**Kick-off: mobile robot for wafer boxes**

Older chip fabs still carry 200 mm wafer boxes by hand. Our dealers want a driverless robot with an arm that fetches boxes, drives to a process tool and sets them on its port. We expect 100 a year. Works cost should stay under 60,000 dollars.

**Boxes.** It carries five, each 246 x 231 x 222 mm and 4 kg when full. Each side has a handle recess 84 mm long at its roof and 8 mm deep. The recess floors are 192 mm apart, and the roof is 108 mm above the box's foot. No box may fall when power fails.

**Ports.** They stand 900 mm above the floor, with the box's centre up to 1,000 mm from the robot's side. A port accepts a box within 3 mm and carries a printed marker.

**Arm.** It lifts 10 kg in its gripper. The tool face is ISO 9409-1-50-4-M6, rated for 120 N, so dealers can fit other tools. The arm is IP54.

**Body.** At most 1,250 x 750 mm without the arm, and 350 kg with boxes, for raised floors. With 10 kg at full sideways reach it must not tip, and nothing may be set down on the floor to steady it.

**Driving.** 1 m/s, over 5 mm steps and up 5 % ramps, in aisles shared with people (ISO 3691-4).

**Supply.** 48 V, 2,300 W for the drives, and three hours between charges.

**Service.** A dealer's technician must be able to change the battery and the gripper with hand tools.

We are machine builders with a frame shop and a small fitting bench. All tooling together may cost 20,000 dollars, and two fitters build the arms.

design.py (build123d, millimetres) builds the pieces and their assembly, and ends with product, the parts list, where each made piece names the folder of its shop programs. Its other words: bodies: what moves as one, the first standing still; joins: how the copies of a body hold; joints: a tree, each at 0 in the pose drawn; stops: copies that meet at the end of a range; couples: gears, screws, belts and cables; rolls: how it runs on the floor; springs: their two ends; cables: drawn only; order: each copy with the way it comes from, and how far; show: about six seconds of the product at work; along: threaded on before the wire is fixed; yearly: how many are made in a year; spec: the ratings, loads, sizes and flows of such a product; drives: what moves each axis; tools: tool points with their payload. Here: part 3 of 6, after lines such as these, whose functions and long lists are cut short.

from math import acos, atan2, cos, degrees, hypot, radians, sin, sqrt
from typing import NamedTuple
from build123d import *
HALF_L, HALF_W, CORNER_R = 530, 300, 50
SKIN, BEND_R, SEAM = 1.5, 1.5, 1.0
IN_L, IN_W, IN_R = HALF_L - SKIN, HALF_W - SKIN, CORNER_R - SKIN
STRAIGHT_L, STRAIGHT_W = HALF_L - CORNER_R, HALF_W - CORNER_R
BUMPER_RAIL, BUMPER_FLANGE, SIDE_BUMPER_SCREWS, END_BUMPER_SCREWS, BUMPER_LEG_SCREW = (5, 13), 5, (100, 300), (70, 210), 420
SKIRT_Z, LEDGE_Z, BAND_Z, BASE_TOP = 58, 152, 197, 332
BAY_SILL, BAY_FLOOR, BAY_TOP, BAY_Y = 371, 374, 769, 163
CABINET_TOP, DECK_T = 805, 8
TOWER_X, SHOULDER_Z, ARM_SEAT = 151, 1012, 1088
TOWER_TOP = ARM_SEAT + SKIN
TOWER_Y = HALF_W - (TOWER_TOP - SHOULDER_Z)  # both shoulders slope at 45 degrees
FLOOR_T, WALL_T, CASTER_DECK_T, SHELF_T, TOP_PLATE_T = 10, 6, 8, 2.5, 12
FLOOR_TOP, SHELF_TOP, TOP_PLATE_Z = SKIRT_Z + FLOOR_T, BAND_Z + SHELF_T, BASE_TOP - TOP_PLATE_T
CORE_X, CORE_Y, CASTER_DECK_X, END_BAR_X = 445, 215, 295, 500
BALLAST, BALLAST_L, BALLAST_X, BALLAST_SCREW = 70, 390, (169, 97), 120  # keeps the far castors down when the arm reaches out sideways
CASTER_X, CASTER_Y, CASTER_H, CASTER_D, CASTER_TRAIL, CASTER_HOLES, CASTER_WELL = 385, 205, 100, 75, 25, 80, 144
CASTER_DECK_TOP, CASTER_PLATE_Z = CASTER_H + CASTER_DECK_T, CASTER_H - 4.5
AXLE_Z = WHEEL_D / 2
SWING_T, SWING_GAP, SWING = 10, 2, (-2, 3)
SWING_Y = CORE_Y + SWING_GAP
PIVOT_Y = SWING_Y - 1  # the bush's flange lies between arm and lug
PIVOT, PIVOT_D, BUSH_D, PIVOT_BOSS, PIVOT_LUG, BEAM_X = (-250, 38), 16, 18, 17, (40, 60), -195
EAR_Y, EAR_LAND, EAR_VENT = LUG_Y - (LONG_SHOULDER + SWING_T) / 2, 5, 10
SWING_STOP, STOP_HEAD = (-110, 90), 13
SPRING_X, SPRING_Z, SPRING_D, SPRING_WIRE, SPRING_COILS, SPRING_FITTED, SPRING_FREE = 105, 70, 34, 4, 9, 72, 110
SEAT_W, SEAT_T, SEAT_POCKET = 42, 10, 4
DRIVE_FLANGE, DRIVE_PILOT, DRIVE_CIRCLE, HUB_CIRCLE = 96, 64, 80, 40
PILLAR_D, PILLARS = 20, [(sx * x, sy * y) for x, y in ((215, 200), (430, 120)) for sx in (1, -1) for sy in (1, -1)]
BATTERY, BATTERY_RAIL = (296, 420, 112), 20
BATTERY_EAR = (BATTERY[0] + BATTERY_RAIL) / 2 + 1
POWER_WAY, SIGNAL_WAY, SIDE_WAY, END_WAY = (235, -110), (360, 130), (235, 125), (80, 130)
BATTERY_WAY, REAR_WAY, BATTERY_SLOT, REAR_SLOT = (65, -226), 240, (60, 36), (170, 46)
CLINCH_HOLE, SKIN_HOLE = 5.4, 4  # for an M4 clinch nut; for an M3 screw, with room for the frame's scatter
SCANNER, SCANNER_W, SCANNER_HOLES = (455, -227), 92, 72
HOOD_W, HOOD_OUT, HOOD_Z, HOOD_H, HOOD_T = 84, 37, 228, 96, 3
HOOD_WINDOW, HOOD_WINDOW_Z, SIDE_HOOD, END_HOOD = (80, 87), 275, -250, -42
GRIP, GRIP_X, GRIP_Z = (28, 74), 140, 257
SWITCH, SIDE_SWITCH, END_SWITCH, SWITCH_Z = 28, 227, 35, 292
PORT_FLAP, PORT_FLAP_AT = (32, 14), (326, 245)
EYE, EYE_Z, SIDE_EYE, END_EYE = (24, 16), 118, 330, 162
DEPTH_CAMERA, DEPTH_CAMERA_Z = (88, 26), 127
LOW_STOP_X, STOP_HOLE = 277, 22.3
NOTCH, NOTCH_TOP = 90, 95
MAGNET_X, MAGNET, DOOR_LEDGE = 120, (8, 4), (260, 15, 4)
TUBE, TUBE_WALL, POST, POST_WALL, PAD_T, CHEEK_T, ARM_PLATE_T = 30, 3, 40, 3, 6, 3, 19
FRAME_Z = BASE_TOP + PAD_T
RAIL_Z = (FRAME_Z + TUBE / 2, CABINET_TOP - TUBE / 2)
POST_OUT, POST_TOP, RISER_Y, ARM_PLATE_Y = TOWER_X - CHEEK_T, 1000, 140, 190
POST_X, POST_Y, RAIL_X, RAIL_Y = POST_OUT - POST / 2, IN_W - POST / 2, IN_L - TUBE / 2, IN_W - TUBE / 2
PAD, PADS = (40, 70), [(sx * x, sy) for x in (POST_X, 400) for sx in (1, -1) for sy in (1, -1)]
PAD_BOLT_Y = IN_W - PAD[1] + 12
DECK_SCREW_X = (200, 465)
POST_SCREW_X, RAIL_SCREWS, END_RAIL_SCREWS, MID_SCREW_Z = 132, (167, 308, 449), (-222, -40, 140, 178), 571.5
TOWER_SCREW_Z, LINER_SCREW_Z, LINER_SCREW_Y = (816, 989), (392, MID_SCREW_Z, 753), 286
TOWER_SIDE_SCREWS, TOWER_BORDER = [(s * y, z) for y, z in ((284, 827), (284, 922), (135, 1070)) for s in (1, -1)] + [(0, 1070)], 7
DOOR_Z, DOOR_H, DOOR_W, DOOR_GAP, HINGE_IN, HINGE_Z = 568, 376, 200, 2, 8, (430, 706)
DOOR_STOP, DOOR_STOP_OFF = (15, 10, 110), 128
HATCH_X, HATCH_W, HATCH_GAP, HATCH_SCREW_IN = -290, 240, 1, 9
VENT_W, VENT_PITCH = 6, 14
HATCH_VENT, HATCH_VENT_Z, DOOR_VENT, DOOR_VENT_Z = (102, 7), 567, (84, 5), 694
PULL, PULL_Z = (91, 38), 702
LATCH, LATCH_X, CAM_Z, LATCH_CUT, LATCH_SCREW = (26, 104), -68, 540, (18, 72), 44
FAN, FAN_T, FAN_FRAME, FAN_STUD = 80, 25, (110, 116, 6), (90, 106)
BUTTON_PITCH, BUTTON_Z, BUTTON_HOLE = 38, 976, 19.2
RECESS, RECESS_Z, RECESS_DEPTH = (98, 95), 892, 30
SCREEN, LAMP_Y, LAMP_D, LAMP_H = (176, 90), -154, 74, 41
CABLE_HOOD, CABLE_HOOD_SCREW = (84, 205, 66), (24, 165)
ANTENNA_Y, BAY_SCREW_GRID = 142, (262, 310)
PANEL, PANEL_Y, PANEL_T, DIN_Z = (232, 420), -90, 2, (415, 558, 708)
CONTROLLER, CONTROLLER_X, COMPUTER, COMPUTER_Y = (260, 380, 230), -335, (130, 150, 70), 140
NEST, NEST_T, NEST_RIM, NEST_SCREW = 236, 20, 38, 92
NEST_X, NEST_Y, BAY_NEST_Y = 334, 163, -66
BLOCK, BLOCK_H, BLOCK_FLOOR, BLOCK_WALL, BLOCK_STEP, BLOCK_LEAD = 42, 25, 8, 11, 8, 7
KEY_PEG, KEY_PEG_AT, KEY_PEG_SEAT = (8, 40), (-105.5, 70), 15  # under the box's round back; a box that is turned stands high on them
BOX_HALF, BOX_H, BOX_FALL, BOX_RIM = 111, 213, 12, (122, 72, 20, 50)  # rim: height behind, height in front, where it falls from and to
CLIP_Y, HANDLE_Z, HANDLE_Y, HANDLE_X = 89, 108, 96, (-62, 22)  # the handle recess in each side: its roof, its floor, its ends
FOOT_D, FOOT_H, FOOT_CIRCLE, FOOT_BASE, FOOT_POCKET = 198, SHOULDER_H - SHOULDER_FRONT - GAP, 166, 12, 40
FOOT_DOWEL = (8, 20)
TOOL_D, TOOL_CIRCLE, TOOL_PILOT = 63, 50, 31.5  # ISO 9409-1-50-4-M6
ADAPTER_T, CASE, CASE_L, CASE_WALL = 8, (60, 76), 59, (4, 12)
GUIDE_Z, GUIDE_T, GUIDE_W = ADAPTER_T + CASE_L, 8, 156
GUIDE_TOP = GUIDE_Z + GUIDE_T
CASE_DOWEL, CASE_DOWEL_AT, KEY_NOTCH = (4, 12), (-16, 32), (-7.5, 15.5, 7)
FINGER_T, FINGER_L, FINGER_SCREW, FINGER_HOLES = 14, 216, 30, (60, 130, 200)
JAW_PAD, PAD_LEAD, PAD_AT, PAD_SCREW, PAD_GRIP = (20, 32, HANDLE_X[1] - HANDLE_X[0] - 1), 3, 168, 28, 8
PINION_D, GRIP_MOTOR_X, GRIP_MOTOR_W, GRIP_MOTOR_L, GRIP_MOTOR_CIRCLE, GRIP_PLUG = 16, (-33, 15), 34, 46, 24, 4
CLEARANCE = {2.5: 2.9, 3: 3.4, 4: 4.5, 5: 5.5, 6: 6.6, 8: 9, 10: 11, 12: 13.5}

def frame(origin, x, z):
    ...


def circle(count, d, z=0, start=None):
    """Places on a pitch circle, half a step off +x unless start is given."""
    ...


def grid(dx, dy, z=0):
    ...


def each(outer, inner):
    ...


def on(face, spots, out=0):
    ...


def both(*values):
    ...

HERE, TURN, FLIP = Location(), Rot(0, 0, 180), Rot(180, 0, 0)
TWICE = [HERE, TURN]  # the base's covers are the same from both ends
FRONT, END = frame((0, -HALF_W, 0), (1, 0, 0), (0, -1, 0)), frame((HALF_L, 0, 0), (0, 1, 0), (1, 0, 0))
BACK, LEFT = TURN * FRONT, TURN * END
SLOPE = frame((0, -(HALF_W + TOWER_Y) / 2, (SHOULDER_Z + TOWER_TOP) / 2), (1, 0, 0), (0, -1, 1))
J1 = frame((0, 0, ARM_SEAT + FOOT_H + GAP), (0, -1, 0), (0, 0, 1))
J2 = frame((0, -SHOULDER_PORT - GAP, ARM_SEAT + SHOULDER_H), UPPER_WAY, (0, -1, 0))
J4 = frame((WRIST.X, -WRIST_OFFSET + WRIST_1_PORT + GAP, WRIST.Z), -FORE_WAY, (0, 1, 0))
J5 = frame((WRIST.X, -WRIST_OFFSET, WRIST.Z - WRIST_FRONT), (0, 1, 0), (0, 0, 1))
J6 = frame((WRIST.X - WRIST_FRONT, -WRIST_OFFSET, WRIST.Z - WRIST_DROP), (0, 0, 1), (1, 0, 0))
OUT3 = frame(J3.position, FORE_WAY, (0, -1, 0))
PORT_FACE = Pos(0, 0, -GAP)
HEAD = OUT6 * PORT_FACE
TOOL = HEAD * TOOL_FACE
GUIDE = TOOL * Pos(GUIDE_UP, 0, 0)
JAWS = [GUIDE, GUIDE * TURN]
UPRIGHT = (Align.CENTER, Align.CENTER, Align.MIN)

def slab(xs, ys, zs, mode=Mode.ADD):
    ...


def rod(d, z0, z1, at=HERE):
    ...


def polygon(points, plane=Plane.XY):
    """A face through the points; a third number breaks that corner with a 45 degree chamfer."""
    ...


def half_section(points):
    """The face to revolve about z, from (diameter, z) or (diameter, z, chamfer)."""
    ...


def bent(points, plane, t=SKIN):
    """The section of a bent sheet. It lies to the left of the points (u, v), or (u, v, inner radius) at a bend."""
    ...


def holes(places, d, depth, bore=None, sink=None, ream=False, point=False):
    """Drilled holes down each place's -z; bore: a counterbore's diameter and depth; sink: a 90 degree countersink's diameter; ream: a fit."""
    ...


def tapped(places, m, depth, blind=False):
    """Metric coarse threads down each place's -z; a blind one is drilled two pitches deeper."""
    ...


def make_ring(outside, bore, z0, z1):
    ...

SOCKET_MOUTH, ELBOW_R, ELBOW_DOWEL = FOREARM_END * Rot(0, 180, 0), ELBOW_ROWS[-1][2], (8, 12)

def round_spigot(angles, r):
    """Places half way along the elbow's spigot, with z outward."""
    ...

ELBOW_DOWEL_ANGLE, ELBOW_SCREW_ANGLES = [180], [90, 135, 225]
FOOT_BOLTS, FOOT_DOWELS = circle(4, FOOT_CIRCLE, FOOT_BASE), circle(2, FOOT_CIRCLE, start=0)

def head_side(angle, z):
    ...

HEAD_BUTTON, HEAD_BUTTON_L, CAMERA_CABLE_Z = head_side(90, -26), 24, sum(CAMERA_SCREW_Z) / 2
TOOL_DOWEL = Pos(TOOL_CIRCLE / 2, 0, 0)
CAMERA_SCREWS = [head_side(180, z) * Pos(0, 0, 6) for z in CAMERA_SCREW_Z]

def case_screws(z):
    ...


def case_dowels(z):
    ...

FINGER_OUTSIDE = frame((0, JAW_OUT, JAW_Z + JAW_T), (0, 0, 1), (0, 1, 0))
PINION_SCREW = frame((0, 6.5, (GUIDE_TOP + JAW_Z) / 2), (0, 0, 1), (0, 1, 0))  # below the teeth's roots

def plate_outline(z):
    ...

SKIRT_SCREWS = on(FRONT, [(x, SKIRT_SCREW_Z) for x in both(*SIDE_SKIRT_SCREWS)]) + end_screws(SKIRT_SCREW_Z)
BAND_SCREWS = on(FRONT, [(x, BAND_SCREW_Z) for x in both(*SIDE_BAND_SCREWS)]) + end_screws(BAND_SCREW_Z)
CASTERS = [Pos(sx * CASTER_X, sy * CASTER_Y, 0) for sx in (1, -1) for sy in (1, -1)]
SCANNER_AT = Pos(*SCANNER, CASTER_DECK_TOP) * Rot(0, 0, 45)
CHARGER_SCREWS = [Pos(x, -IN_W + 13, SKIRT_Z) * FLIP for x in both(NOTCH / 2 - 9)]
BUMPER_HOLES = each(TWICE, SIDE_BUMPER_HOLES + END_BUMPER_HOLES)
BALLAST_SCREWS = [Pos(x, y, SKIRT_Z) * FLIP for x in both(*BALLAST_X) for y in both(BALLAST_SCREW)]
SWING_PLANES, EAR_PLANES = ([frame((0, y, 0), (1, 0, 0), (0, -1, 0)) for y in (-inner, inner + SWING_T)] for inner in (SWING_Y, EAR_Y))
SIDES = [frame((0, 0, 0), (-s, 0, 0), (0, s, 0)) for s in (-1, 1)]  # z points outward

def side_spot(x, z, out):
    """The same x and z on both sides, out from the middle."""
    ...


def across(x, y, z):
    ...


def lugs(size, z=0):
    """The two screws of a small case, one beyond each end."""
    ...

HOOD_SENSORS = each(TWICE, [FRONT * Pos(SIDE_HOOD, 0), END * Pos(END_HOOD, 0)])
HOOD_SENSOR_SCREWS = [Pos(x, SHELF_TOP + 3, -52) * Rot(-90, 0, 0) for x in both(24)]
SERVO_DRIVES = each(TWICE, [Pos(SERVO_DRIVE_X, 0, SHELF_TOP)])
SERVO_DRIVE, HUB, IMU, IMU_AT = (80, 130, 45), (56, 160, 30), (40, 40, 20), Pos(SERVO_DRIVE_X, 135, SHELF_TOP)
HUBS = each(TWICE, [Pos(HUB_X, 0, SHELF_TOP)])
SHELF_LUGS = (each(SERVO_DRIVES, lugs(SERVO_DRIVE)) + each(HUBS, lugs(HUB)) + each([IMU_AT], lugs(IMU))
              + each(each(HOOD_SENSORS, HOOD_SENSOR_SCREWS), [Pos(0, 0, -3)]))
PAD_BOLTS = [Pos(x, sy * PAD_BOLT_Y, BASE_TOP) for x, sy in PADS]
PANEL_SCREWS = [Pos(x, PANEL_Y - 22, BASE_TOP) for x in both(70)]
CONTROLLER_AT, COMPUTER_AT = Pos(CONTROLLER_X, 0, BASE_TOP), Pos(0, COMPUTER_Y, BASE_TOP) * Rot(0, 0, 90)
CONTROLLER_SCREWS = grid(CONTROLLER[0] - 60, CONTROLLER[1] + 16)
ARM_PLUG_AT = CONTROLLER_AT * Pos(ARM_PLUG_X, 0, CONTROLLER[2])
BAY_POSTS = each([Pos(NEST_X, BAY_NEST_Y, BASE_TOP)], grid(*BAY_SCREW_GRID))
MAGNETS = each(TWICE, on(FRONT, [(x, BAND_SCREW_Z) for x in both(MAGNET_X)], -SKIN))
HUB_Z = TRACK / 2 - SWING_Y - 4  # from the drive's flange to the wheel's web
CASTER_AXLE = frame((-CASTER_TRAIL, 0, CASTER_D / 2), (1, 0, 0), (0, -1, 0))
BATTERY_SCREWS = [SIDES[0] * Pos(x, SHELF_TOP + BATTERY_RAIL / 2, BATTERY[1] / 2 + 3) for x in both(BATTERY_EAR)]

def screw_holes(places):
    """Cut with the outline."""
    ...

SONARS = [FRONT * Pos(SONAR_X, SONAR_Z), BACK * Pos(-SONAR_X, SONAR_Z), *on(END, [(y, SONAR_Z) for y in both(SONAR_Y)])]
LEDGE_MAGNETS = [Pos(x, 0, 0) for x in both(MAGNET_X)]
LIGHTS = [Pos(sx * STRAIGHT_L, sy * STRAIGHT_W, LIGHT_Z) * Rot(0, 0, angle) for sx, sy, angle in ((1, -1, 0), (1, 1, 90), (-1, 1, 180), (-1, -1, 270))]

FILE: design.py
# ================================================================ bought sensors and controls, z out of the face that they sit in
def make_scanner():
    with BuildPart() as scanner:
        base = LEDGE_Z + 3 - CASTER_DECK_TOP
        with BuildSketch():
            RectangleRounded(SCANNER_W, SCANNER_W, 12)
        extrude(amount=base)
        revolve(half_section([(0, base), (62, base), (62, base + 8), (56, base + 10), (68, base + 34), (80, base + 34), (80, base + 46, 2), (0, base + 46)]), Axis.Z)
        holes(grid(SCANNER_HOLES, SCANNER_HOLES, base), CLEARANCE[5], base, bore=(9.5, base - 9))
    return scanner.part


def make_hood_sensor():
    with BuildPart() as sensor:
        with BuildSketch(Plane.XY.offset(-1)):
            with Locations((0, HOOD_WINDOW_Z)):
                RectangleRounded(HOOD_WINDOW[0] - 1, HOOD_WINDOW[1] - 1, 8)
        extrude(amount=-42)
        add(rod(48, -1, HOOD_OUT - 6, Pos(0, HOOD_WINDOW_Z)))
        slab((-32, 32), (SHELF_TOP, HOOD_WINDOW_Z), (-43, -8))
        slab((-32, 32), (SHELF_TOP, SHELF_TOP + 3), (-60, -43))
        holes(HOOD_SENSOR_SCREWS, CLEARANCE[4], 3)
    return sensor.part


def make_window_unit(size, depth, r=1, sunk=0.3):
    """A unit that looks through a cut-out, with a flange that is bonded behind the sheet."""
    with BuildPart() as unit:
        with BuildSketch(Plane.XY.offset(-sunk)):
            RectangleRounded(size[0] - 0.8, size[1] - 0.8, r)
        extrude(amount=sunk - depth)
        with BuildSketch(Plane.XY.offset(-SKIN)):
            RectangleRounded(size[0] + 8, size[1] + 3, 1)
        extrude(amount=-2)
    return unit.part


def make_grip(size, r):
    """A recessed pull, put in from outside."""
    with BuildPart() as grip:
        with BuildSketch():
            RectangleRounded(*size, r)
        extrude(amount=1.2)
        with BuildSketch():
            RectangleRounded(size[0] - 4.4, size[1] - 4.4, r - 1)
        extrude(amount=-14)
        with BuildSketch(Plane.XY.offset(1.2)):
            RectangleRounded(size[0] - 8, size[1] - 8, r - 2)
        extrude(amount=-13.4, mode=Mode.SUBTRACT)
    return grip.part


def make_round_unit(thread, depth, face):
    """A unit for a round hole: its threaded barrel, and what shows outside."""
    with BuildPart() as unit:
        revolve(half_section([(0, -depth), (thread - 2, -depth), (thread - 2, -14), (thread, -14), (thread, 0), *face]), Axis.Z)
    return unit.part


SONAR_FACE = [(24, 0), (24, 1.2, 0.5), (17, 1.2), (17, 0.6), (0, 0.6)]
BUTTON_FACE = [(22, 0), (22, 2, 0.8), (17, 2), (17, 1.2), (15.5, 1.2), (15.5, 2), (0, 2.2)]
LOW_STOP_FACE = [(26, 0), (26, 2), (30, 2), (30, 5), (27, 7.5), (18, 9.3), (0, 10)]
STOP_FACE = [(28, 0), (28, 8), (22, 8), (22, 14), (30, 14), (30, 22), (27, 25), (18, 27), (0, 28)]
ANTENNA_FACE = [(36, 0), (36, 15, 4), (0, 15)]


def make_lamp():
    with BuildPart() as lamp:
        add(Solid.make_sphere(LAMP_D / 2, Plane.XY.offset(LAMP_H - LAMP_D / 2), angle1=0))
        add([rod(LAMP_D, 0, LAMP_H - LAMP_D / 2), rod(22, -14, 0)])
    return lamp.part


def make_charger():
    with BuildPart() as block:
        slab((-NOTCH / 2 - 4, NOTCH / 2 + 4), (-IN_W + 6, -IN_W + 21), (FLOOR_TOP, NOTCH_TOP + 5))
        for x in both(15):
            slab((x - 10, x + 10), (-IN_W + 4, -IN_W + 6), (FLOOR_TOP + 6, NOTCH_TOP - 5))
        tapped(each(CHARGER_SCREWS, [Pos(0, 0, -FLOOR_T)]), 4, 12)
    return block.part


# ================================================================ cabinet frame
def tube_section(plane, size=TUBE, wall=TUBE_WALL):
    with BuildSketch(plane) as section:
        RectangleRounded(size, size, wall + 0.5)
        RectangleRounded(size - 2 * wall, size - 2 * wall, 0.5, mode=Mode.SUBTRACT)
    return section.sketch


MITRE = 22.5
MITRE_RUN = TUBE / 2 * sin(radians(MITRE)) / cos(radians(MITRE))
RAIL_OUTSIDE, RAIL_TOP = frame((0, -TUBE / 2, 0), (1, 0, 0), (0, -1, 0)), Pos(0, 0, TUBE / 2)


def make_rail(x0, x1, mitres=(False, False), side=(), top=(), size=TUBE, wall=TUBE_WALL):
    """A length of square tube along x, with its outer face toward -y; x0 and x1 are measured on that face."""
    with BuildPart() as rail:
        extrude(tube_section(Plane.YZ.offset(x0), size, wall), x1 - x0)
        for x, way, mitred in zip((x0, x1), (-1, 1), mitres):
            if mitred:
                split(bisect_by=Plane((x - way * MITRE_RUN, 0, 0), z_dir=(way * cos(radians(MITRE)), sin(radians(MITRE)), 0)), keep=Keep.BOTTOM)
        if side:
            tapped(on(RAIL_OUTSIDE, [(x, 0) for x in side]), 3, wall)
        if top:
            tapped(on(RAIL_TOP, [(x, 0) for x in top]), 3, size)
    return rail.part


CORNER_CHORD = IN_R * sqrt(2)
SIDE_RAIL = dict(x0=POST_OUT, x1=STRAIGHT_L, mitres=(False, True), side=RAIL_SCREWS, top=DECK_SCREW_X)
END_RAIL = dict(x0=-STRAIGHT_W, x1=STRAIGHT_W, mitres=(True, True), side=END_RAIL_SCREWS, top=(110,))
CORNER_RAIL = dict(x0=-CORNER_CHORD / 2, x1=CORNER_CHORD / 2, mitres=(True, True))
DOOR_RAIL = dict(x0=POST - POST_OUT, x1=POST_OUT - POST)
CROSS_RAIL = dict(x0=TUBE - IN_W, x1=IN_W - TUBE, top=(-110, 110))
HEAD_RAIL = dict(x0=POST - IN_W, x1=IN_W - POST, size=POST, wall=POST_WALL)
RISER = dict(x0=POST_TOP, x1=ARM_SEAT - ARM_PLATE_T, size=POST, wall=POST_WALL)
LEVELS = [Pos(0, 0, z) for z in RAIL_Z]
SIDE_RAILS = each(LEVELS, each(TWICE, [Pos(0, -RAIL_Y, 0), Pos(0, RAIL_Y, 0) * FLIP]))
END_RAILS = each(LEVELS, each(TWICE, [Pos(RAIL_X, 0, 0) * Rot(0, 0, 90)]))
CORNER_RAILS = each(LEVELS, [Pos(p.position.X, p.position.Y) * Rot(0, 0, 45 + 90 * k) * Pos(0, TUBE / 2 - CORNER_CHORD / 2) for k, p in enumerate(LIGHTS)])
CROSS_RAILS = each(LEVELS, each(TWICE, [Pos(POST_OUT + TUBE / 2, 0, 0) * Rot(0, 0, 90)]))
UPRIGHT_SPAN = (RAIL_Z[0] + TUBE / 2, RAIL_Z[1] - TUBE / 2)
UPRIGHTS = [Pos(-RAIL_SCREWS[-1], -RAIL_Y), *[Pos(x, RAIL_Y) * TURN for x in both(RAIL_SCREWS[-1])], *each(TWICE, [Pos(RAIL_X, END_RAIL_SCREWS[-1]) * Rot(0, 0, 90)])]


def make_upright():
    with BuildPart() as upright:
        extrude(tube_section(Plane.XY.offset(UPRIGHT_SPAN[0])), UPRIGHT_SPAN[1] - UPRIGHT_SPAN[0])
        tapped([RAIL_OUTSIDE * Pos(0, MID_SCREW_Z)], 3, TUBE_WALL)
        tapped(on(Rot(0, 0, -90) * RAIL_OUTSIDE, [(4, z) for z in LINER_SCREW_Z]), 3, TUBE_WALL)
    return upright.part


def hinge_screws(z):
    return on(frame((POST_OUT - POST - 3, 0, z), (0, -1, 0), (-1, 0, 0)), [(POST_Y - 8, v) for v in both(14)])


def make_tower_post(hand):
    """hand: 1 to the right of the door, -1 to its left."""
    with BuildPart() as post:
        extrude(tube_section(Plane((hand * POST_X, -POST_Y, FRAME_Z)), POST, POST_WALL), POST_TOP - FRAME_Z)
        tapped(on(FRONT, [(hand * POST_SCREW_X, z) for z in (RAIL_Z[0], MID_SCREW_Z, RAIL_Z[1], *TOWER_SCREW_Z)], -SKIN), 3, POST_WALL)
        if hand > 0:
            tapped(on(across(POST_OUT, 0, 0), [(-LINER_SCREW_Y, z) for z in LINER_SCREW_Z]), 3, POST_WALL)
            tapped([p * Pos(0, 0, -3) for z in HINGE_Z for p in hinge_screws(z)], 3, POST_WALL)
    return post.part


def make_foot_pad():
    with BuildPart() as pad:
        with BuildSketch():
            with Locations((0, -IN_W)):
                RectangleRounded(*PAD, 3, align=(Align.CENTER, Align.MIN))
            with Locations((0, -PAD_BOLT_Y)):
                Circle(CLEARANCE[8] / 2, mode=Mode.SUBTRACT)
        extrude(amount=PAD_T)
    return pad.part


HATCH_SCREWS = [Pos(HATCH_X, DOOR_Z) * p for p in grid(HATCH_W - 2 * HATCH_SCREW_IN, DOOR_H - 2 * HATCH_SCREW_IN)]
HATCH_BAR = (-RAIL_SCREWS[-1] + TUBE / 2, -POST_OUT, 20, 4)


def make_hatch_bar():
    x0, x1, high, thick = HATCH_BAR
    with BuildPart() as bar:
        slab((x0, x1), (-high / 2, high / 2), (-thick, 0))
        tapped([Pos(p.position.X, 0, 0) for p in HATCH_SCREWS[::2]], 3, thick)
    return bar.part


def tower_side(inset, z0):
    y, k = HALF_W - inset, inset * (sqrt(2) - 1)
    return [(-y, z0), (y, z0), (y, SHOULDER_Z - k), (TOWER_Y - k, TOWER_TOP - inset), (-TOWER_Y + k, TOWER_TOP - inset), (-y, SHOULDER_Z - k)]


def make_cheek():
    """Braces the tower; its white edge frames the dark side."""
    with BuildPart() as cheek:
        with BuildSketch(Plane.YZ.offset(POST_OUT)):
            add(polygon(tower_side(SKIN + 0.4, CABINET_TOP)))
            with Locations((0, 885)):
                RectangleRounded(440, 100, 20, mode=Mode.SUBTRACT)
        extrude(amount=CHEEK_T)
        tapped(on(across(TOWER_X, 0, 0), TOWER_SIDE_SCREWS), 3, CHEEK_T)
    return cheek.part


ARM_WINDOW, ARM_WINDOW_Y = (200, 50), 150  # under lamp and cable hood


def make_arm_plate(t=ARM_PLATE_T):
    """Its top is faced, and its holes are made, after welding."""
    with BuildPart() as plate:
        with BuildSketch(Plane.XY.offset(ARM_SEAT - ARM_PLATE_T)):
            RectangleRounded(2 * POST_OUT, 2 * ARM_PLATE_Y, 4)
            Circle(30, mode=Mode.SUBTRACT)
            with Locations([(0, y) for y in both(ARM_WINDOW_Y)]):
                RectangleRounded(*ARM_WINDOW, 12, mode=Mode.SUBTRACT)
        extrude(amount=t)
        tapped(circle(4, FOOT_CIRCLE, ARM_SEAT), 10, ARM_PLATE_T)
        holes(each([Pos(0, 0, ARM_SEAT)], FOOT_DOWELS), FOOT_DOWEL[0], FOOT_DOWEL[1] / 2 + 1, ream=True, point=True)
    return plate.part


def make_door_stop():
    """The door shuts on it, and the latch's cam holds it there."""
    with BuildPart() as stop:
        Box(*DOOR_STOP, align=(Align.MIN, Align.MIN, Align.CENTER))
    return stop.part


# ================================================================ cabinet skins
SKIN_Z, SKIN_EDGE = BASE_TOP + SEAM / 2, POST_OUT + SKIN


def rail_screws(face, us):
    return on(face, [(u, z) for u in us for z in RAIL_Z])


def column_screws(face, us):
    return rail_screws(face, us) + on(face, [(u, MID_SCREW_Z) for u in us])


FRONT_SKIN_SCREWS = column_screws(FRONT, (-RAIL_SCREWS[-1], *both(POST_SCREW_X))) + column_screws(LEFT, END_RAIL_SCREWS[-1:]) + rail_screws(LEFT, END_RAIL_SCREWS[1:2])
REAR_SKIN_SCREWS = column_screws(BACK, both(RAIL_SCREWS[-1], POST_SCREW_X)) + column_screws(END, END_RAIL_SCREWS[-1:]) + rail_screws(LEFT, END_RAIL_SCREWS[:1])
TOWER_SCREWS = each(TWICE, on(FRONT, [(x, z) for x in both(POST_SCREW_X) for z in TOWER_SCREW_Z]))
LINER_SCREWS = on(across(SKIN_EDGE, 0, 0), [(-LINER_SCREW_Y, z) for z in LINER_SCREW_Z]) + on(SIDES[0], [(RAIL_X + 4, z) for z in LINER_SCREW_Z], SKIN - BAY_Y)
DARK_SIDE_SCREWS = on(across(TOWER_X + SKIN, 0, 0), TOWER_SIDE_SCREWS)


def bay_band_screws(z):
    return on(FRONT, [(x, z) for x in RAIL_SCREWS]) + on(END, [(y, z) for y in END_RAIL_SCREWS[:-1]])


def make_front_skin():
    with BuildPart() as skin:
        extrude(bent([(-HALF_L, BAY_Y - SEAM / 2), (-HALF_L, -HALF_W, IN_R), (SKIN_EDGE, -HALF_W)], Plane.XY.offset(SKIN_Z)), CABINET_TOP - SKIN_Z, dir=(0, 0, 1))
        with BuildSketch(Plane(FRONT)):
            with Locations((0, DOOR_Z)):
                RectangleRounded(DOOR_W + 2 * DOOR_GAP, DOOR_H + 2 * DOOR_GAP, 2)
            with Locations((HATCH_X, DOOR_Z)):
                RectangleRounded(HATCH_W + 2 * HATCH_GAP, DOOR_H + 2 * HATCH_GAP, 2)
        extrude(amount=-SKIN, mode=Mode.SUBTRACT)
        screw_holes(FRONT_SKIN_SCREWS)
    return skin.part


def make_rear_skin():
    with BuildPart() as skin:
        points = [(HALF_L, BAY_Y - SKIN), (HALF_L, HALF_W, IN_R), (-HALF_L, HALF_W, IN_R), (-HALF_L, BAY_Y + SEAM / 2)]
        extrude(bent(points, Plane.XY.offset(SKIN_Z)), CABINET_TOP - SKIN_Z, dir=(0, 0, 1))
        with BuildSketch(Plane(BACK)):
            with Locations((-HATCH_X, HATCH_VENT_Z)):
                with GridLocations(1, VENT_PITCH, 1, HATCH_VENT[1]):
                    SlotOverall(HATCH_VENT[0], VENT_W)  # the fans' outlet
        extrude(amount=-SKIN, mode=Mode.SUBTRACT)
        screw_holes(REAR_SKIN_SCREWS)
    return skin.part


LOWER_BAY_BAND, UPPER_BAY_BAND = (SKIN_Z, BAY_SILL, RAIL_Z[0]), (BAY_TOP, CABINET_TOP, RAIL_Z[1])


def make_bay_band(z0, z1, screw_z):
    with BuildPart() as band:
        extrude(bent([(SKIN_EDGE + SEAM / 2, -HALF_W), (HALF_L, -HALF_W, IN_R), (HALF_L, BAY_Y - SKIN - SEAM / 2)], Plane.XY.offset(z0)), z1 - z0, dir=(0, 0, 1))
        screw_holes(bay_band_screws(screw_z))
    return band.part


def make_bay_liner():
    with BuildPart() as liner:
        section = bent([(SKIN_EDGE, -IN_W), (SKIN_EDGE, BAY_Y - SKIN, BEND_R), (IN_L, BAY_Y - SKIN)], Plane.XY.offset(BAY_FLOOR + 0.3))
        extrude(section, UPRIGHT_SPAN[1] - SKIN - BAY_FLOOR - 0.6, dir=(0, 0, 1))
        screw_holes(LINER_SCREWS)
    return liner.part


CEILING_SCREWS = [(x, -RAIL_Y) for x in DECK_SCREW_X] + [(RAIL_X, END_RAIL["top"][0]), (POST_OUT + TUBE / 2, CROSS_RAIL["top"][1])]
BAY_POST_H, BAY_FLOOR_SCREWS = UPRIGHT_SPAN[0] - BASE_TOP, each(BAY_POSTS, [Pos(0, 0, BAY_FLOOR - BASE_TOP)])
DECK_SCREWS = [(x, y) for x in DECK_SCREW_X for y in both(RAIL_Y)]
DECK_TOP = CABINET_TOP + DECK_T
NESTS = [*each(TWICE, [Pos(NEST_X, y, DECK_TOP) for y in both(NEST_Y)]), Pos(NEST_X, BAY_NEST_Y, BAY_FLOOR)]


def nest_threads(nests, depth):
    tapped(each(nests, grid(2 * NEST_SCREW, 2 * NEST_SCREW)), 5, depth)
    tapped(nests, 8, depth)


def bay_plate(z, t):
    extrude(plate_outline(z), t)
    slab((-HALF_L, POST_OUT), (-HALF_W, HALF_W), (0, TOWER_TOP), Mode.SUBTRACT)
    slab((0, HALF_L), (BAY_Y, HALF_W), (0, TOWER_TOP), Mode.SUBTRACT)


def make_bay_floor():
    t = BAY_FLOOR - UPRIGHT_SPAN[0]
    with BuildPart() as floor:
        bay_plate(UPRIGHT_SPAN[0], t)
        holes(BAY_FLOOR_SCREWS, CLEARANCE[3], t, sink=6.8)
        nest_threads(NESTS[-1:], t)
    return floor.part


def make_bay_ceiling():
    with BuildPart() as ceiling:
        bay_plate(UPRIGHT_SPAN[1] - SKIN, SKIN)
        add([rod(SKIN_HOLE, 0, TOWER_TOP, Pos(x, y)) for x, y in CEILING_SCREWS], mode=Mode.SUBTRACT)
    return ceiling.part


def make_deck():
    with BuildPart() as deck:
        with BuildSketch(Plane.XY.offset(CABINET_TOP)) as plan:
            with Locations((TOWER_X + 0.3, 0)):
                Rectangle(HALF_L - TOWER_X - 0.3, 2 * HALF_W, align=(Align.MIN, Align.CENTER))
            fillet(plan.vertices().group_by(Axis.X)[-1], CORNER_R)
        extrude(amount=DECK_T)
        holes([Pos(x, y, DECK_TOP) for x, y in DECK_SCREWS], CLEARANCE[3], DECK_T, sink=6.8)
        nest_threads(NESTS[:2], DECK_T)
    return deck.part


BUTTONS = on(FRONT, [(BUTTON_PITCH * (k - 1.5), BUTTON_Z) for k in range(4)])
CABLE_HOOD_SCREWS = [Pos(x, CABLE_HOOD_SCREW[1], ARM_SEAT) * FLIP for x in both(CABLE_HOOD_SCREW[0])]


def make_tower_cover():
    z0 = CABINET_TOP + SEAM
    with BuildPart() as cover:
        points = [(HALF_W, z0), (HALF_W, SHOULDER_Z, BEND_R), (TOWER_Y, TOWER_TOP, BEND_R), (-TOWER_Y, TOWER_TOP, BEND_R), (-HALF_W, SHOULDER_Z, BEND_R), (-HALF_W, z0)]
        extrude(bent(points, Plane.YZ), TOWER_X, both=True)
        with BuildSketch(Plane(FRONT)):
            with Locations((0, RECESS_Z)):
                RectangleRounded(*RECESS, 1)
        extrude(amount=-SKIN, mode=Mode.SUBTRACT)
        with BuildSketch(Plane(SLOPE)):
            RectangleRounded(*SCREEN, 1)
        extrude(amount=-SKIN, mode=Mode.SUBTRACT)
        with BuildSketch(Plane.XY.offset(TOWER_TOP)):
            Circle(FOOT_D / 2 + 1)
            with Locations((0, LAMP_Y), (0, ANTENNA_Y)):
                Circle(STOP_HOLE / 2)
            with Locations([(x, CABLE_HOOD_SCREW[1]) for x in both(CABLE_HOOD_SCREW[0])]):
                Circle(CLEARANCE[4] / 2)
        extrude(amount=-SKIN, mode=Mode.SUBTRACT)
        add([rod(BUTTON_HOLE, -SKIN, 0, p) for p in BUTTONS], mode=Mode.SUBTRACT)
        screw_holes(TOWER_SCREWS)
    return cover.part


def make_dark_side():
    with BuildPart() as side:
        extrude(polygon(tower_side(TOWER_BORDER, DECK_TOP + 0.3), Plane.YZ.offset(TOWER_X)), SKIN)
        screw_holes(DARK_SIDE_SCREWS)
    return side.part


RECESS_FLOOR, RECESS_WALL = (54, 56), 2.5


def make_stop_recess():
    with BuildPart() as recess:
        with BuildSketch(Plane.XY.offset(-SKIN)):
            RectangleRounded(RECESS[0] + 20, RECESS[1] + 20, 4)
        extrude(amount=-RECESS_WALL)
        for grow, mode in ((RECESS_WALL, Mode.ADD), (0, Mode.SUBTRACT)):
            for size, z in ((RECESS, -SKIN), (RECESS_FLOOR, -RECESS_DEPTH - grow)):
                with BuildSketch(Plane.XY.offset(z)):
                    Rectangle(size[0] + 3 * grow, size[1] + 3 * grow)
            loft(mode=mode)
        add(rod(STOP_HOLE + 0.2, -2 * RECESS_DEPTH, 0), mode=Mode.SUBTRACT)
    return recess.part


def make_screen():
    with BuildPart() as screen:
        slab((-SCREEN[0] / 2 - 8, SCREEN[0] / 2 + 8), (-SCREEN[1] / 2 - 4, SCREEN[1] / 2 + 4), (-SKIN - 8, -SKIN))
        slab((-SCREEN[0] / 2 + 10, SCREEN[0] / 2 - 10), (-SCREEN[1] / 2 + 18, SCREEN[1] / 2 - 18), (-28, -SKIN - 8))
        slab((-SCREEN[0] / 2 + 2, SCREEN[0] / 2 - 2), (-SCREEN[1] / 2 + 2, SCREEN[1] / 2 - 2), (-SKIN - 5, 0), Mode.SUBTRACT)
    return screen.part


FANS = [FRONT * Pos(HATCH_X, HATCH_VENT_Z, -SKIN) * FLIP, FRONT * Pos(0, DOOR_VENT_Z, -SKIN) * FLIP]
FAN_STUDS = [each([fan], grid(*FAN_STUD)) for fan in FANS]  # clinched flush and coated over
LATCH_SCREWS = [Pos(0, v) * FLIP for v in both(LATCH_SCREW)]


def make_hatch():
    with BuildPart() as hatch:
        with BuildSketch(Plane(FRONT)):
            with Locations((HATCH_X, DOOR_Z)):
                RectangleRounded(HATCH_W, DOOR_H, 2)
            with Locations((HATCH_X, HATCH_VENT_Z)):
                with GridLocations(1, VENT_PITCH, 1, HATCH_VENT[1]):
                    SlotOverall(HATCH_VENT[0], VENT_W, mode=Mode.SUBTRACT)
            with Locations((HATCH_X, PULL_Z)):
                RectangleRounded(PULL[0] - 4, PULL[1] - 4, 2, mode=Mode.SUBTRACT)
        extrude(amount=-SKIN)
        screw_holes(each([FRONT], HATCH_SCREWS))
        holes(FAN_STUDS[0], 3, SKIN)
    return hatch.part


def make_door():
    with BuildPart() as door:
        with BuildSketch(Plane(FRONT)):
            with Locations((0, DOOR_Z)):
                RectangleRounded(DOOR_W, DOOR_H, 2)
            with Locations((0, DOOR_VENT_Z)):
                with GridLocations(1, VENT_PITCH, 1, DOOR_VENT[1]):
                    SlotOverall(DOOR_VENT[0], VENT_W, mode=Mode.SUBTRACT)
            with Locations((LATCH_X, DOOR_Z)):
                RectangleRounded(*LATCH_CUT, 2, mode=Mode.SUBTRACT)
                with Locations([(0, v) for v in both(LATCH_SCREW)]):
                    Circle(CLEARANCE[4] / 2, mode=Mode.SUBTRACT)
        extrude(amount=-SKIN)
        holes(FAN_STUDS[1], 3, SKIN)
    return door.part


def make_fan():
    """With its filter frame.."""
    with BuildPart() as fan:
        with BuildSketch():
            RectangleRounded(*FAN_FRAME[:2], 5)
        extrude(amount=FAN_FRAME[2])
        holes(grid(*FAN_STUD, FAN_FRAME[2]), CLEARANCE[3], FAN_FRAME[2])
        with BuildSketch():
            RectangleRounded(FAN, FAN, 5)
        extrude(amount=6 + FAN_T)
        add(rod(FAN - 4, 3, 6 + FAN_T), mode=Mode.SUBTRACT)
        add(rod(32, 3, 4 + FAN_T))
        with PolarLocations(25, 7):
            with Locations((0, 0, 19)):
                Box(22, 1.5, 18, rotation=(40, 0, 0))
        add([make_ring(d + 1.5, d - 1.5, 6 + FAN_T, 7.5 + FAN_T) for d in range(16, FAN, 15)])  # finger guard
        with Locations((0, 0, 6 + FAN_T)):
            for angle in (45, -45):
                Box(FAN + 20, 2, 1.5, rotation=(0, 0, angle), align=UPRIGHT)
    return fan.part


HINGE_AXIS = (DOOR_W / 2 - HINGE_IN, -HALF_W + HINGE_IN)


def make_hinge_bracket():
    """The fixed half of a concealed hinge.."""
    (x, y), wall = HINGE_AXIS, POST_OUT - POST
    with BuildPart() as bracket:
        slab((wall - 3, wall), (y + 15, -POST_Y + 16), (-25, 25))
        for z in (-25, 20):
            slab((x - 3, wall), (y + 15, y + 21), (z, z + 5))
            slab((x - 3, x + 3), (y, y + 15), (z, z + 5))
            add(rod(9, z, z + 5, Pos(x, y)))
        add(rod(5, -25, 25, Pos(x, y)))
        holes(hinge_screws(0), CLEARANCE[3], 3)
    return bracket.part


def make_hinge_leaf():
    x, y = HINGE_AXIS
    with BuildPart() as leaf:
        add(rod(10, -19.95, 19.95, Pos(x, y)))
        slab((x - 30, x), (-IN_W, y - 3), (-19.95, 19.95))
        add(rod(5.08, -20, 20, Pos(x, y)), mode=Mode.SUBTRACT)
    return leaf.part


def make_latch():
    with BuildPart() as latch:
        with BuildSketch():
            SlotOverall(LATCH[1], LATCH[0], rotation=90)
        extrude(amount=8)
        fillet(latch.edges().group_by(Axis.Z)[-1], 3)
        slab(both(LATCH_CUT[0] / 2 - 0.4), both(LATCH_CUT[1] / 2 - 1), (-12, 0))
        tapped(LATCH_SCREWS, 4, 6)
        add([rod(10.08, -12, 8, Pos(0, CAM_Z - DOOR_Z)), rod(15.08, 5, 8, Pos(0, CAM_Z - DOOR_Z))], mode=Mode.SUBTRACT)
    return latch.part


CAM_SEAT, CAM_T, CAM_SQUARE = -12.05, 3, 7


def make_latch_spindle():
    with BuildPart() as spindle:
        add([rod(10, CAM_SEAT, 6), rod(15, 5.04, 8)])
        with Locations((0, 0, CAM_SEAT - CAM_T + 0.2)):
            Box(CAM_SQUARE - 0.05, CAM_SQUARE - 0.05, CAM_T, align=UPRIGHT)
        tapped([Pos(0, 0, CAM_SEAT - CAM_T + 0.2) * FLIP], 4, 10)
    return spindle.part


def make_latch_cam():
    reach = -DOOR_W / 2 - DOOR_GAP - 4 - LATCH_X
    with BuildPart() as cam:
        slab((reach, 8), (-7, 7), (CAM_SEAT - CAM_T, CAM_SEAT))
        slab((reach, reach + 3), (-7, 7), (CAM_SEAT, -SKIN - 0.05))
        Box(CAM_SQUARE, CAM_SQUARE, 40, mode=Mode.SUBTRACT)
    return cam.part


# ================================================================ switchgear
DIN_RAILS = [frame((0, PANEL_Y - PANEL_T, z), (1, 0, 0), (0, -1, 0)) for z in DIN_Z]
DIN_LENGTH, DIN_SCREWS = PANEL[0] - 10, [Pos(x, 0, 1) for x in both(PANEL[0] / 2 - 14)]
# rail, place along it, width, height, depth; 45 or more is free between the rows, for the leads and the converter's air
SWITCHGEAR = {"Power fuses": (0, -36, 144, 70, 65), "Isolator": (0, 58, 36, 85, 70), "Precharge relay": (0, 94, 28, 80, 70),
              "Contactor": (1, -75, 45, 80, 90), "Converter": (1, 45, 65, 110, 110), "Release switch": (1, 98, 22, 80, 70),
              "Fuse block": (2, -68, 80, 70, 55), "Safety controller": (2, 10, 70, 100, 110), "Network switch": (2, 62, 30, 100, 80), "Radio": (2, 94, 30, 100, 80)}
SECOND_CONTACTOR = 50


def make_panel():
    with BuildPart() as panel:
        extrude(bent([(PANEL_Y - 38, BASE_TOP), (PANEL_Y, BASE_TOP, 2), (PANEL_Y, BASE_TOP + PANEL[1])], Plane.YZ, PANEL_T), PANEL[0] / 2, both=True)
        add([rod(CLEARANCE[6], 0, PANEL_T, p) for p in PANEL_SCREWS], mode=Mode.SUBTRACT)
        holes([p * Pos(0, 0, -1) for p in each(DIN_RAILS, DIN_SCREWS)], CLINCH_HOLE, PANEL_T)
    return panel.part


def make_din_rail():
    """EN 60715, 35 x 7.5."""
    half = [(17.5, 7.5), (12.5, 7.5), (12.5, 1)], [(13.5, 0), (13.5, 6.5), (17.5, 6.5)]
    with BuildPart() as rail:
        points = half[0] + [(-y, z) for y, z in half[0][::-1]] + [(-y, z) for y, z in half[1][::-1]] + half[1]
        extrude(polygon(points, Plane.YZ), DIN_LENGTH / 2, both=True)
        holes(DIN_SCREWS, CLEARANCE[4], 1)
    return rail.part


def make_switchgear(name):
    _, _, wide, high, deep = SWITCHGEAR[name]
    with BuildPart() as unit:
        slab((-wide / 2, wide / 2), (-high / 2, high / 2), (7.5, deep - 15))
        slab((-wide / 2, wide / 2), (-high / 2 + 14, high / 2 - 14), (deep - 15, deep))
        for s in (1, -1):
            extrude(polygon([(s * 17.5, 7.5), (s * 19, 7.5), (s * 19, 3.5), (s * 18, 3.5), (s * 17, 6.5), (s * 17.5, 6.5)], Plane.YZ), wide / 2, both=True)  # catches
    return unit.part


def switchgear(name, shift=0):
    return DIN_RAILS[SWITCHGEAR[name][0]] * Pos(SWITCHGEAR[name][1] + shift, 0, 0)


# ================================================================ nests and wafer boxes
NEST_CORNERS = [Rot(0, 0, 90 * k) for k in range(4)]
KEY_PEGS = [Pos(KEY_PEG_AT[0], y, NEST_T) for y in both(KEY_PEG_AT[1])]
BOXES = [p * Pos(0, 0, NEST_T + BLOCK_FLOOR) for p in NESTS]


def make_nest_frame():
    with BuildPart() as nest:
        with BuildSketch():
            RectangleRounded(NEST, NEST, 4)
            RectangleRounded(NEST - 2 * NEST_RIM, NEST - 2 * NEST_RIM, 12, mode=Mode.SUBTRACT)
        extrude(amount=NEST_T)
        holes(grid(2 * NEST_SCREW, 2 * NEST_SCREW, NEST_T), CLEARANCE[5], NEST_T)
        holes(KEY_PEGS, KEY_PEG[0] - 0.1, KEY_PEG_SEAT, point=True)
    return nest.part


def block_room(z, grow=0):
    """What a nest's corner leaves free for the box's foot."""
    with BuildSketch(Plane.XY.offset(z)) as room:
        with Locations([(NEST / 2 - BLOCK_WALL - BLOCK,) * 2]):
            RectangleRounded(2 * (BLOCK + grow), 2 * (BLOCK + grow), 6.5 + grow)
    return room.sketch


def make_nest_corner(lead=BLOCK_LEAD):
    out, top = NEST / 2, NEST_T + BLOCK_H
    with BuildPart() as block:
        with BuildSketch(Plane.XY.offset(NEST_T)):
            with Locations((out, out)):
                RectangleRounded(BLOCK, BLOCK, 4, align=Align.MAX)
        extrude(amount=BLOCK_H)
        extrude(block_room(NEST_T + BLOCK_FLOOR), BLOCK_H, mode=Mode.SUBTRACT)
        for sides in ((out - BLOCK + BLOCK_STEP, out), (out, out - BLOCK + BLOCK_STEP)):
            slab((0, sides[0]), (0, sides[1]), (NEST_T + BLOCK_FLOOR, top), Mode.SUBTRACT)  # the walls stop short of the floor
        if lead:
            loft([block_room(top - lead), block_room(top + 1, lead + 1)], mode=Mode.SUBTRACT)  # leads the box in
        holes([Pos(NEST_SCREW, NEST_SCREW, NEST_T + BLOCK_FLOOR)], CLEARANCE[5], BLOCK_FLOOR, sink=11.3)
    return block.part


def make_nest_sensor():
    with BuildPart() as sensor:
        revolve(half_section([(0, -10), (8, -10), (8, 0), (30, 0), (30, 18, 2), (0, 18)]), Axis.Z)
    return sensor.part


def box_rim(lift=0, reach=200):
    """The stepped line on which the lid closes, seen from the side."""
    high, low, start, stop = BOX_RIM
    return [(-reach, high + lift), (start + lift / 2, high + lift), (stop + lift / 2, low + lift), (reach, low + lift)]


def below_rim(lift=0):
    return Solid.extrude(polygon(box_rim(lift) + [(200, -1), (-200, -1)], Plane.XZ.offset(-200)), (0, -400, 0))


def make_box_base():
    half = BOX_HALF - 5
    with BuildPart() as base:
        with BuildSketch(Plane.XZ) as side:
            add(polygon([(-half, BOX_RIM[0]), (-half, 2), (half, 2), (half, BOX_RIM[0])]))
            fillet(side.vertices().group_by(Axis.Y)[0].sort_by(Axis.X)[0], 70)
        extrude(amount=half - 2, both=True)
        extrude(polygon([(half - 1, 4), (half + 20, BOX_RIM[1] - 8), (half + 20, BOX_RIM[1]), (half - 1, BOX_RIM[1])], Plane.XZ), 52, both=True)
        with BuildSketch():
            with Locations(grid(2 * half - 26, 2 * half - 26)):
                RectangleRounded(26, 26, 7)
        extrude(amount=16)
        slab((-half + 6, 0), (-half + 12, half - 12), (2, 16))
        for y in both(half - 2):
            with BuildSketch(Plane.XZ.offset(y)):
                add(polygon([(HANDLE_X[0], -1), (62, -1), (58, BOX_RIM[1] - 12), (HANDLE_X[1], HANDLE_Z), (HANDLE_X[0], HANDLE_Z)]))
            extrude(amount=half - 2 - HANDLE_Y, both=True, mode=Mode.SUBTRACT)
        add(below_rim(), mode=Mode.INTERSECT)
        slab((-50, half - 8), (-half + 14, half - 14), (8, BOX_H), Mode.SUBTRACT)
    return base.part

def make_box_lid():
    low = BOX_RIM[1]
    with BuildPart() as lid:
        with BuildSketch(Plane.XY.offset(low)):
            RectangleRounded(2 * BOX_HALF, 2 * BOX_HALF, 8)
        extrude(amount=BOX_H - low, taper=1.8)
        for x, half, top in ((BOX_HALF - 6, 66, BOX_H - 3), (BOX_HALF + 17, 52, BOX_H - 38)):
            with BuildSketch(Plane.YZ.offset(x)):
                add(polygon([(-half, low), (half, low), (half, top), (-half, top)]))
        loft()
        with BuildSketch(Plane.XY.offset(low)):
            RectangleRounded(2 * BOX_HALF + 9, 2 * BOX_HALF + 9, 10)
        add(extrude(amount=BOX_RIM[0], mode=Mode.PRIVATE) & below_rim(7))  # the rim's bead
        add(below_rim(), mode=Mode.SUBTRACT)
        slab((-BOX_HALF + 12, BOX_HALF - 12), (-BOX_HALF + 12, BOX_HALF - 12), (0, BOX_H - BOX_FALL - 4), Mode.SUBTRACT)
        split(bisect_by=Plane((BOX_HALF, 0, BOX_H), z_dir=(-BOX_FALL, 0, 2 * BOX_HALF)), keep=Keep.BOTTOM)
        corner = BOX_HALF - 5
        for sx, top in ((1, BOX_H), (-1, BOX_H - BOX_FALL)):
            for sy in (1, -1):
                slab((sx * corner, sx * (corner - 26)), (sy * (corner - 2), sy * (corner - 6)), (top - 3, top + 9))  # stacking lugs
                slab((sx * corner, sx * (corner - 6)), (sy * (corner - 2), sy * (corner - 26)), (top - 3, top + 9))
                add(rod(7, top - 4, top + 5, Pos(sx * 62, sy * 86)))
    return lid.part


def make_box_clip():
    x, z = BOX_HALF + 4.5, BOX_RIM[1]
    with BuildPart() as clip:
        side = [(x - 10.5, z - 38), (x + 15, z - 40), (x + 14, z + 22), (x - 4, z + 22), (x - 4, z + 7), (x, z + 7), (x, z), (x - 6, z - 4), (x - 9.5, z - 30)]
        extrude(polygon([(max(u, BOX_HALF - 5), v) for u, v in side], Plane.XZ), 12, both=True)
    return clip.part


# ================================================================ where each copy stands
def behind(places, depth=SKIN):
    """A nut on the far side of the sheet."""
    return [p * Pos(0, 0, -depth) * FLIP for p in places]


DRIVES = side_spot(0, AXLE_Z, SWING_Y)
PIVOTS = side_spot(*PIVOT, PIVOT_Y)
LOW_STOPS = each(TWICE, on(FRONT, [(x, EYE_Z) for x in both(LOW_STOP_X)]))
TOWER_STOP, LAMP = FRONT * Pos(0, RECESS_Z, -RECESS_DEPTH), Pos(0, LAMP_Y, TOWER_TOP)
JAW_PADS = [jaw * FINGER_OUTSIDE * Pos(PAD_AT, 0, -FINGER_T) * FLIP for jaw in JAWS]
DOOR_LEDGES = each(TWICE, [Pos(0, DOOR_LEDGE[1] / 2 - IN_W, SHELF_TOP)])
LATCH_AXIS = FRONT * Pos(LATCH_X, CAM_Z)
ANTENNA = Pos(0, ANTENNA_Y, TOWER_TOP)
SPRING_Y = CORE_Y + SEAT_W / 2
SPRINGS = [Pos(SPRING_X, y, SPRING_Z) for y in both(-SPRING_Y - SWING_GAP / 2)]

PLACES = {
    # chassis
    "Floor plate": [HERE], "Side wall": TWICE, "Caster deck": TWICE, "Shelf": [HERE], "Top plate": [HERE],
    "Cross wall": each(TWICE, [across(CASTER_DECK_X, 0, FLOOR_TOP)]),
    "End bar": each(TWICE, [across(END_BAR_X, 0, FLOOR_TOP)]),
    "End wall": each(TWICE, [across(CORE_X - WALL_T, 0, 0)]),
    "Pillar": [Pos(x, y, SHELF_TOP) for x, y in PILLARS],
    "Top plate screw": [Pos(x, y, BASE_TOP) for x, y in PILLARS],
    "Wall bush": each(TWICE, [SIDES[0] * Pos(x, SIDE_WAY[1], CORE_Y) for x in both(SIDE_WAY[0])] + [across(CORE_X, *END_WAY)]),
    "Shelf bush": each(TWICE, [Pos(*way, SHELF_TOP) for way in (POWER_WAY, SIGNAL_WAY)]),
    "Battery rail": [Pos(x, 0, SHELF_TOP + BATTERY_RAIL / 2) for x in both(BATTERY_EAR)],
    "Battery": [HERE], "Battery screw": BATTERY_SCREWS,
    "Ballast bar": [Pos(x, 0, FLOOR_TOP) for x in both(*BALLAST_X)], "Ballast screw": BALLAST_SCREWS,
    "Swing arm": SWING_PLANES, "Swing beam": [Pos(BEAM_X, 0, PIVOT[1]) * Rot(0, 0, turn) for turn in both(-90)], "Swing ear": EAR_PLANES,
    "Spring seat": [Pos(SPRING_X, y, SPRING_Z + SEAT_POCKET - SEAT_T) for y in both(-SPRING_Y - SWING_GAP)]
    + [Pos(SPRING_X, y, SPRING_Z + SPRING_FITTED - SEAT_POCKET + SEAT_T) * FLIP for y in both(-SPRING_Y)],
    "Spring": SPRINGS,
    "Pivot bush": each(side_spot(*PIVOT, 0), [Pos(0, 0, y) for y in (SWING_Y, EAR_Y)]),
    "Pivot screw": PIVOTS, "Long pivot screw": behind(PIVOTS, PIVOT_LUG[1]), "Pivot lug": PIVOTS,
    "Swing stop": side_spot(*SWING_STOP, CORE_Y), "Stop nut": behind(side_spot(*SWING_STOP, CORE_Y), WALL_T),
    "Wheel drive": DRIVES, "Drive output": DRIVES, "Wheel": DRIVES,
    "Drive screw": each(DRIVES, circle(4, DRIVE_CIRCLE, SWING_T)), "Wheel screw": each(DRIVES, circle(4, HUB_CIRCLE, HUB_Z + 8)),
    "Caster plate": CASTERS, "Caster fork": CASTERS, "Caster wheel": each(CASTERS, [CASTER_AXLE]),
    "Caster screw": [p * FLIP for p in each(CASTERS, grid(CASTER_HOLES, CASTER_HOLES, CASTER_PLATE_Z))],
    "Servo drive": SERVO_DRIVES, "Sensor hub": HUBS, "Inertial sensor": [IMU_AT], "Computer": [COMPUTER_AT], "Arm controller": [CONTROLLER_AT], "Arm plug": [ARM_PLUG_AT],
    "Shelf screw": each(SHELF_LUGS, [Pos(0, 0, 3)]), "Shelf nut": behind(SHELF_LUGS, SHELF_T),
    "Battery way trim": [Pos(*BATTERY_WAY, BASE_TOP)], "Rear way trim": [Pos(0, REAR_WAY, BASE_TOP)],
    "Computer screw": each([COMPUTER_AT], lugs(COMPUTER, 3)),
    "Controller screw": each([CONTROLLER_AT * Pos(0, 0, 3)], CONTROLLER_SCREWS) + each(PANEL_SCREWS, [Pos(0, 0, PANEL_T)]),
    "Scanner": each(TWICE, [SCANNER_AT]), "Scanner screw": each(each(TWICE, [SCANNER_AT]), grid(SCANNER_HOLES, SCANNER_HOLES, 9)),
    "Upright scanner": HOOD_SENSORS, "Hood": HOOD_SENSORS,
    "Charging block": TWICE, "Charging block screw": each(TWICE, CHARGER_SCREWS),
    # covers of the base
    "Side skirt": TWICE, "End skirt": TWICE, "End ledge": TWICE, "Corner filler": TWICE,
    "End band": TWICE, "Hood panel": TWICE, "Switch panel": TWICE, "Battery door": TWICE,
    "Skirt screw": each(TWICE, SKIRT_SCREWS), "Band screw": each(TWICE, BAND_SCREWS),
    "Door magnet": [p * FLIP for p in MAGNETS], "Door ledge": DOOR_LEDGES, "Ledge magnet": each(DOOR_LEDGES, LEDGE_MAGNETS),
    "Light lens": LIGHTS, "Light strip": LIGHTS,
    "Side bumper": TWICE, "Side bumper rail": TWICE, "End bumper": TWICE, "End bumper rail": TWICE, "Bumper screw": each(BUMPER_HOLES, [Pos(0, 0, BUMPER_FLANGE)]),
    "Range sensor": each(TWICE, SONARS), "Range sensor nut": behind(each(TWICE, SONARS)),
    "Floor sensor": each(TWICE, on(FRONT, [(x, EYE_Z) for x in both(SIDE_EYE)]) + on(END, [(y, EYE_Z) for y in both(END_EYE)])),
    "Depth camera": each(TWICE, [face * Pos(0, DEPTH_CAMERA_Z) for face in (FRONT, END)]),
    "Infrared port": each(TWICE, [FRONT * Pos(SIDE_SWITCH, SWITCH_Z), END * Pos(END_SWITCH, SWITCH_Z)]),
    "Service port": each(TWICE, [FRONT * Pos(*PORT_FLAP_AT)]),
    "Door grip": each(TWICE, on(FRONT, [(x, GRIP_Z) for x in both(GRIP_X)])),
    "Low stop button": LOW_STOPS, "Stop button": [TOWER_STOP], "Lamp": [LAMP], "Antenna": [ANTENNA],
    "Panel nut": behind(LOW_STOPS) + behind([TOWER_STOP], RECESS_WALL) + behind([LAMP, ANTENNA]),
    # cabinet
    "Foot pad": [Pos(x, 0, BASE_TOP) * (TURN if sy > 0 else HERE) for x, sy in PADS], "Frame bolt": each(PAD_BOLTS, [Pos(0, 0, PAD_T)]),
    "Right tower post": TWICE, "Left tower post": TWICE,
    "Side rail": SIDE_RAILS, "End rail": END_RAILS, "Corner rail": CORNER_RAILS, "Cross rail": CROSS_RAILS, "Upright": UPRIGHTS,
    "Door rail": each(LEVELS, each(TWICE, [Pos(0, -RAIL_Y)])),
    "Head rail": each(TWICE, [Pos(POST_X, 0, POST_TOP - POST / 2) * Rot(0, 0, 90)]),
    "Riser": [p * Rot(0, -90, 0) for p in grid(2 * POST_X, 2 * RISER_Y)],
    "Hatch bar": [FRONT * Pos(0, p.position.Y, -SKIN) for p in HATCH_SCREWS[:2]],
    "Cheek": TWICE, "Arm plate": [HERE], "Door stop": [Pos(POST - POST_OUT, -IN_W, DOOR_Z + z) for z in both(DOOR_STOP_OFF)],
    "Front skin": [HERE], "Rear skin": [HERE], "Lower bay band": [HERE], "Upper bay band": [HERE], "Bay liner": [HERE], "Bay floor": [HERE], "Bay ceiling": [HERE],
    "Deck": TWICE, "Tower cover": [HERE], "Dark side": TWICE, "Hatch": [HERE], "Door": [HERE],
    "Skin screw": FRONT_SKIN_SCREWS + REAR_SKIN_SCREWS + bay_band_screws(RAIL_Z[0]) + bay_band_screws(RAIL_Z[1]) + TOWER_SCREWS,
    "Liner screw": LINER_SCREWS, "Dark side screw": each(TWICE, DARK_SIDE_SCREWS), "Hatch screw": each([FRONT], HATCH_SCREWS),
    "Deck screw": each(TWICE, [Pos(x, y, DECK_TOP) for x, y in DECK_SCREWS]), "Bay floor post": BAY_POSTS, "Bay floor screw": BAY_FLOOR_SCREWS,
    "Ceiling screw": [Pos(x, y, UPRIGHT_SPAN[1] - SKIN) * FLIP for x, y in CEILING_SCREWS],
    "Stop recess": [FRONT * Pos(0, RECESS_Z)], "Screen": [SLOPE], "Button": BUTTONS, "Button nut": behind(BUTTONS),
    "Cable hood": [Pos(0, 0, TOWER_TOP)], "Cable hood screw": CABLE_HOOD_SCREWS,
    "Hatch pull": [FRONT * Pos(HATCH_X, PULL_Z)], "Fan": FANS,
    "Fan stud": [p * Pos(0, 0, -SKIN) for studs in FAN_STUDS for p in studs], "Fan nut": [p * Pos(0, 0, FAN_FRAME[2]) for studs in FAN_STUDS for p in studs],
    "Latch screw": each([FRONT * Pos(LATCH_X, DOOR_Z, -SKIN)], LATCH_SCREWS),
    "Hinge bracket": [Pos(0, 0, z) for z in HINGE_Z], "Hinge leaf": [Pos(0, 0, z) for z in HINGE_Z], "Hinge screw": [p for z in HINGE_Z for p in hinge_screws(z)],
    "Latch": [FRONT * Pos(LATCH_X, DOOR_Z)], "Latch spindle": [LATCH_AXIS], "Latch cam": [LATCH_AXIS], "Cam screw": behind([LATCH_AXIS], CAM_T - CAM_SEAT),
    "Electrical panel": [HERE], "DIN rail": DIN_RAILS, "DIN rail screw": each(DIN_RAILS, DIN_SCREWS), "DIN rail nut": behind(each(DIN_RAILS, DIN_SCREWS), 1 + PANEL_T),
    **{name: [switchgear(name)] for name in SWITCHGEAR}, "Contactor": [switchgear("Contactor", shift) for shift in (0, SECOND_CONTACTOR)],
    # nests
    "Nest frame": NESTS, "Nest corner": each(NESTS, NEST_CORNERS), "Nest sensor": NESTS, "Key peg": each(each(NESTS, KEY_PEGS), [Pos(0, 0, -KEY_PEG_SEAT)]),
    "Nest screw": each(each(NESTS, NEST_CORNERS), [Pos(NEST_SCREW, NEST_SCREW, NEST_T + BLOCK_FLOOR)]),
    "Box base": BOXES, "Box lid": BOXES, "Box clip": each(BOXES, [Pos(0, y) for y in both(CLIP_Y)]),
    # arm and gripper
    "Foot": [Pos(0, 0, ARM_SEAT)], "Foot bolt": each([Pos(0, 0, ARM_SEAT)], FOOT_BOLTS), "Foot dowel": each([Pos(0, 0, ARM_SEAT - FOOT_DOWEL[1] / 2)], FOOT_DOWELS),
    "Elbow dowel": each([J4 * SOCKET_MOUTH], round_spigot(ELBOW_DOWEL_ANGLE, ELBOW_R - 1 - ELBOW_DOWEL[1])), "Elbow screw": each([J4 * SOCKET_MOUTH], round_spigot(ELBOW_SCREW_ANGLES, ELBOW_R - 1)),
    "Shoulder housing": [J1], "Upper arm": [J2], "Elbow": [OUT3 * PORT_FACE], "Forearm": [J4], "First wrist housing": [J5], "Second wrist housing": [J6],
    "Tool head": [HEAD], "Head button": [HEAD * HEAD_BUTTON], "Camera shell": [HEAD], "Camera": [HEAD], "Camera screw": each([HEAD], CAMERA_SCREWS),
    "Camera sleeve": [HEAD * head_side(180, CAMERA_CABLE_Z) * Pos(0, 0, -0.3)], "Tool sleeve": [TOOL * Pos(0, 0, z) for z in (-6, ADAPTER_T)],
    "Gripper adapter": [TOOL], "Adapter screw": each([TOOL], circle(4, TOOL_CIRCLE, ADAPTER_T)), "Tool dowel": [TOOL * TOOL_DOWEL * Pos(0, 0, -7)],
    "Gripper case": [TOOL], "Case screw": each([TOOL], case_screws(GUIDE_TOP - 4.5)), "Guide plate": [GUIDE],
    "Case dowel": each([TOOL], [p for z in (ADAPTER_T, GUIDE_Z) for p in case_dowels(z - CASE_DOWEL[1] / 2)]),
    "Grip motor": [GUIDE], "Grip motor shaft": [GUIDE], "Pinion": [GUIDE], "Pinion screw": [GUIDE * PINION_SCREW], "Grip motor screw": each([GUIDE], circle(4, GRIP_MOTOR_CIRCLE, GUIDE_TOP - 3.5)),
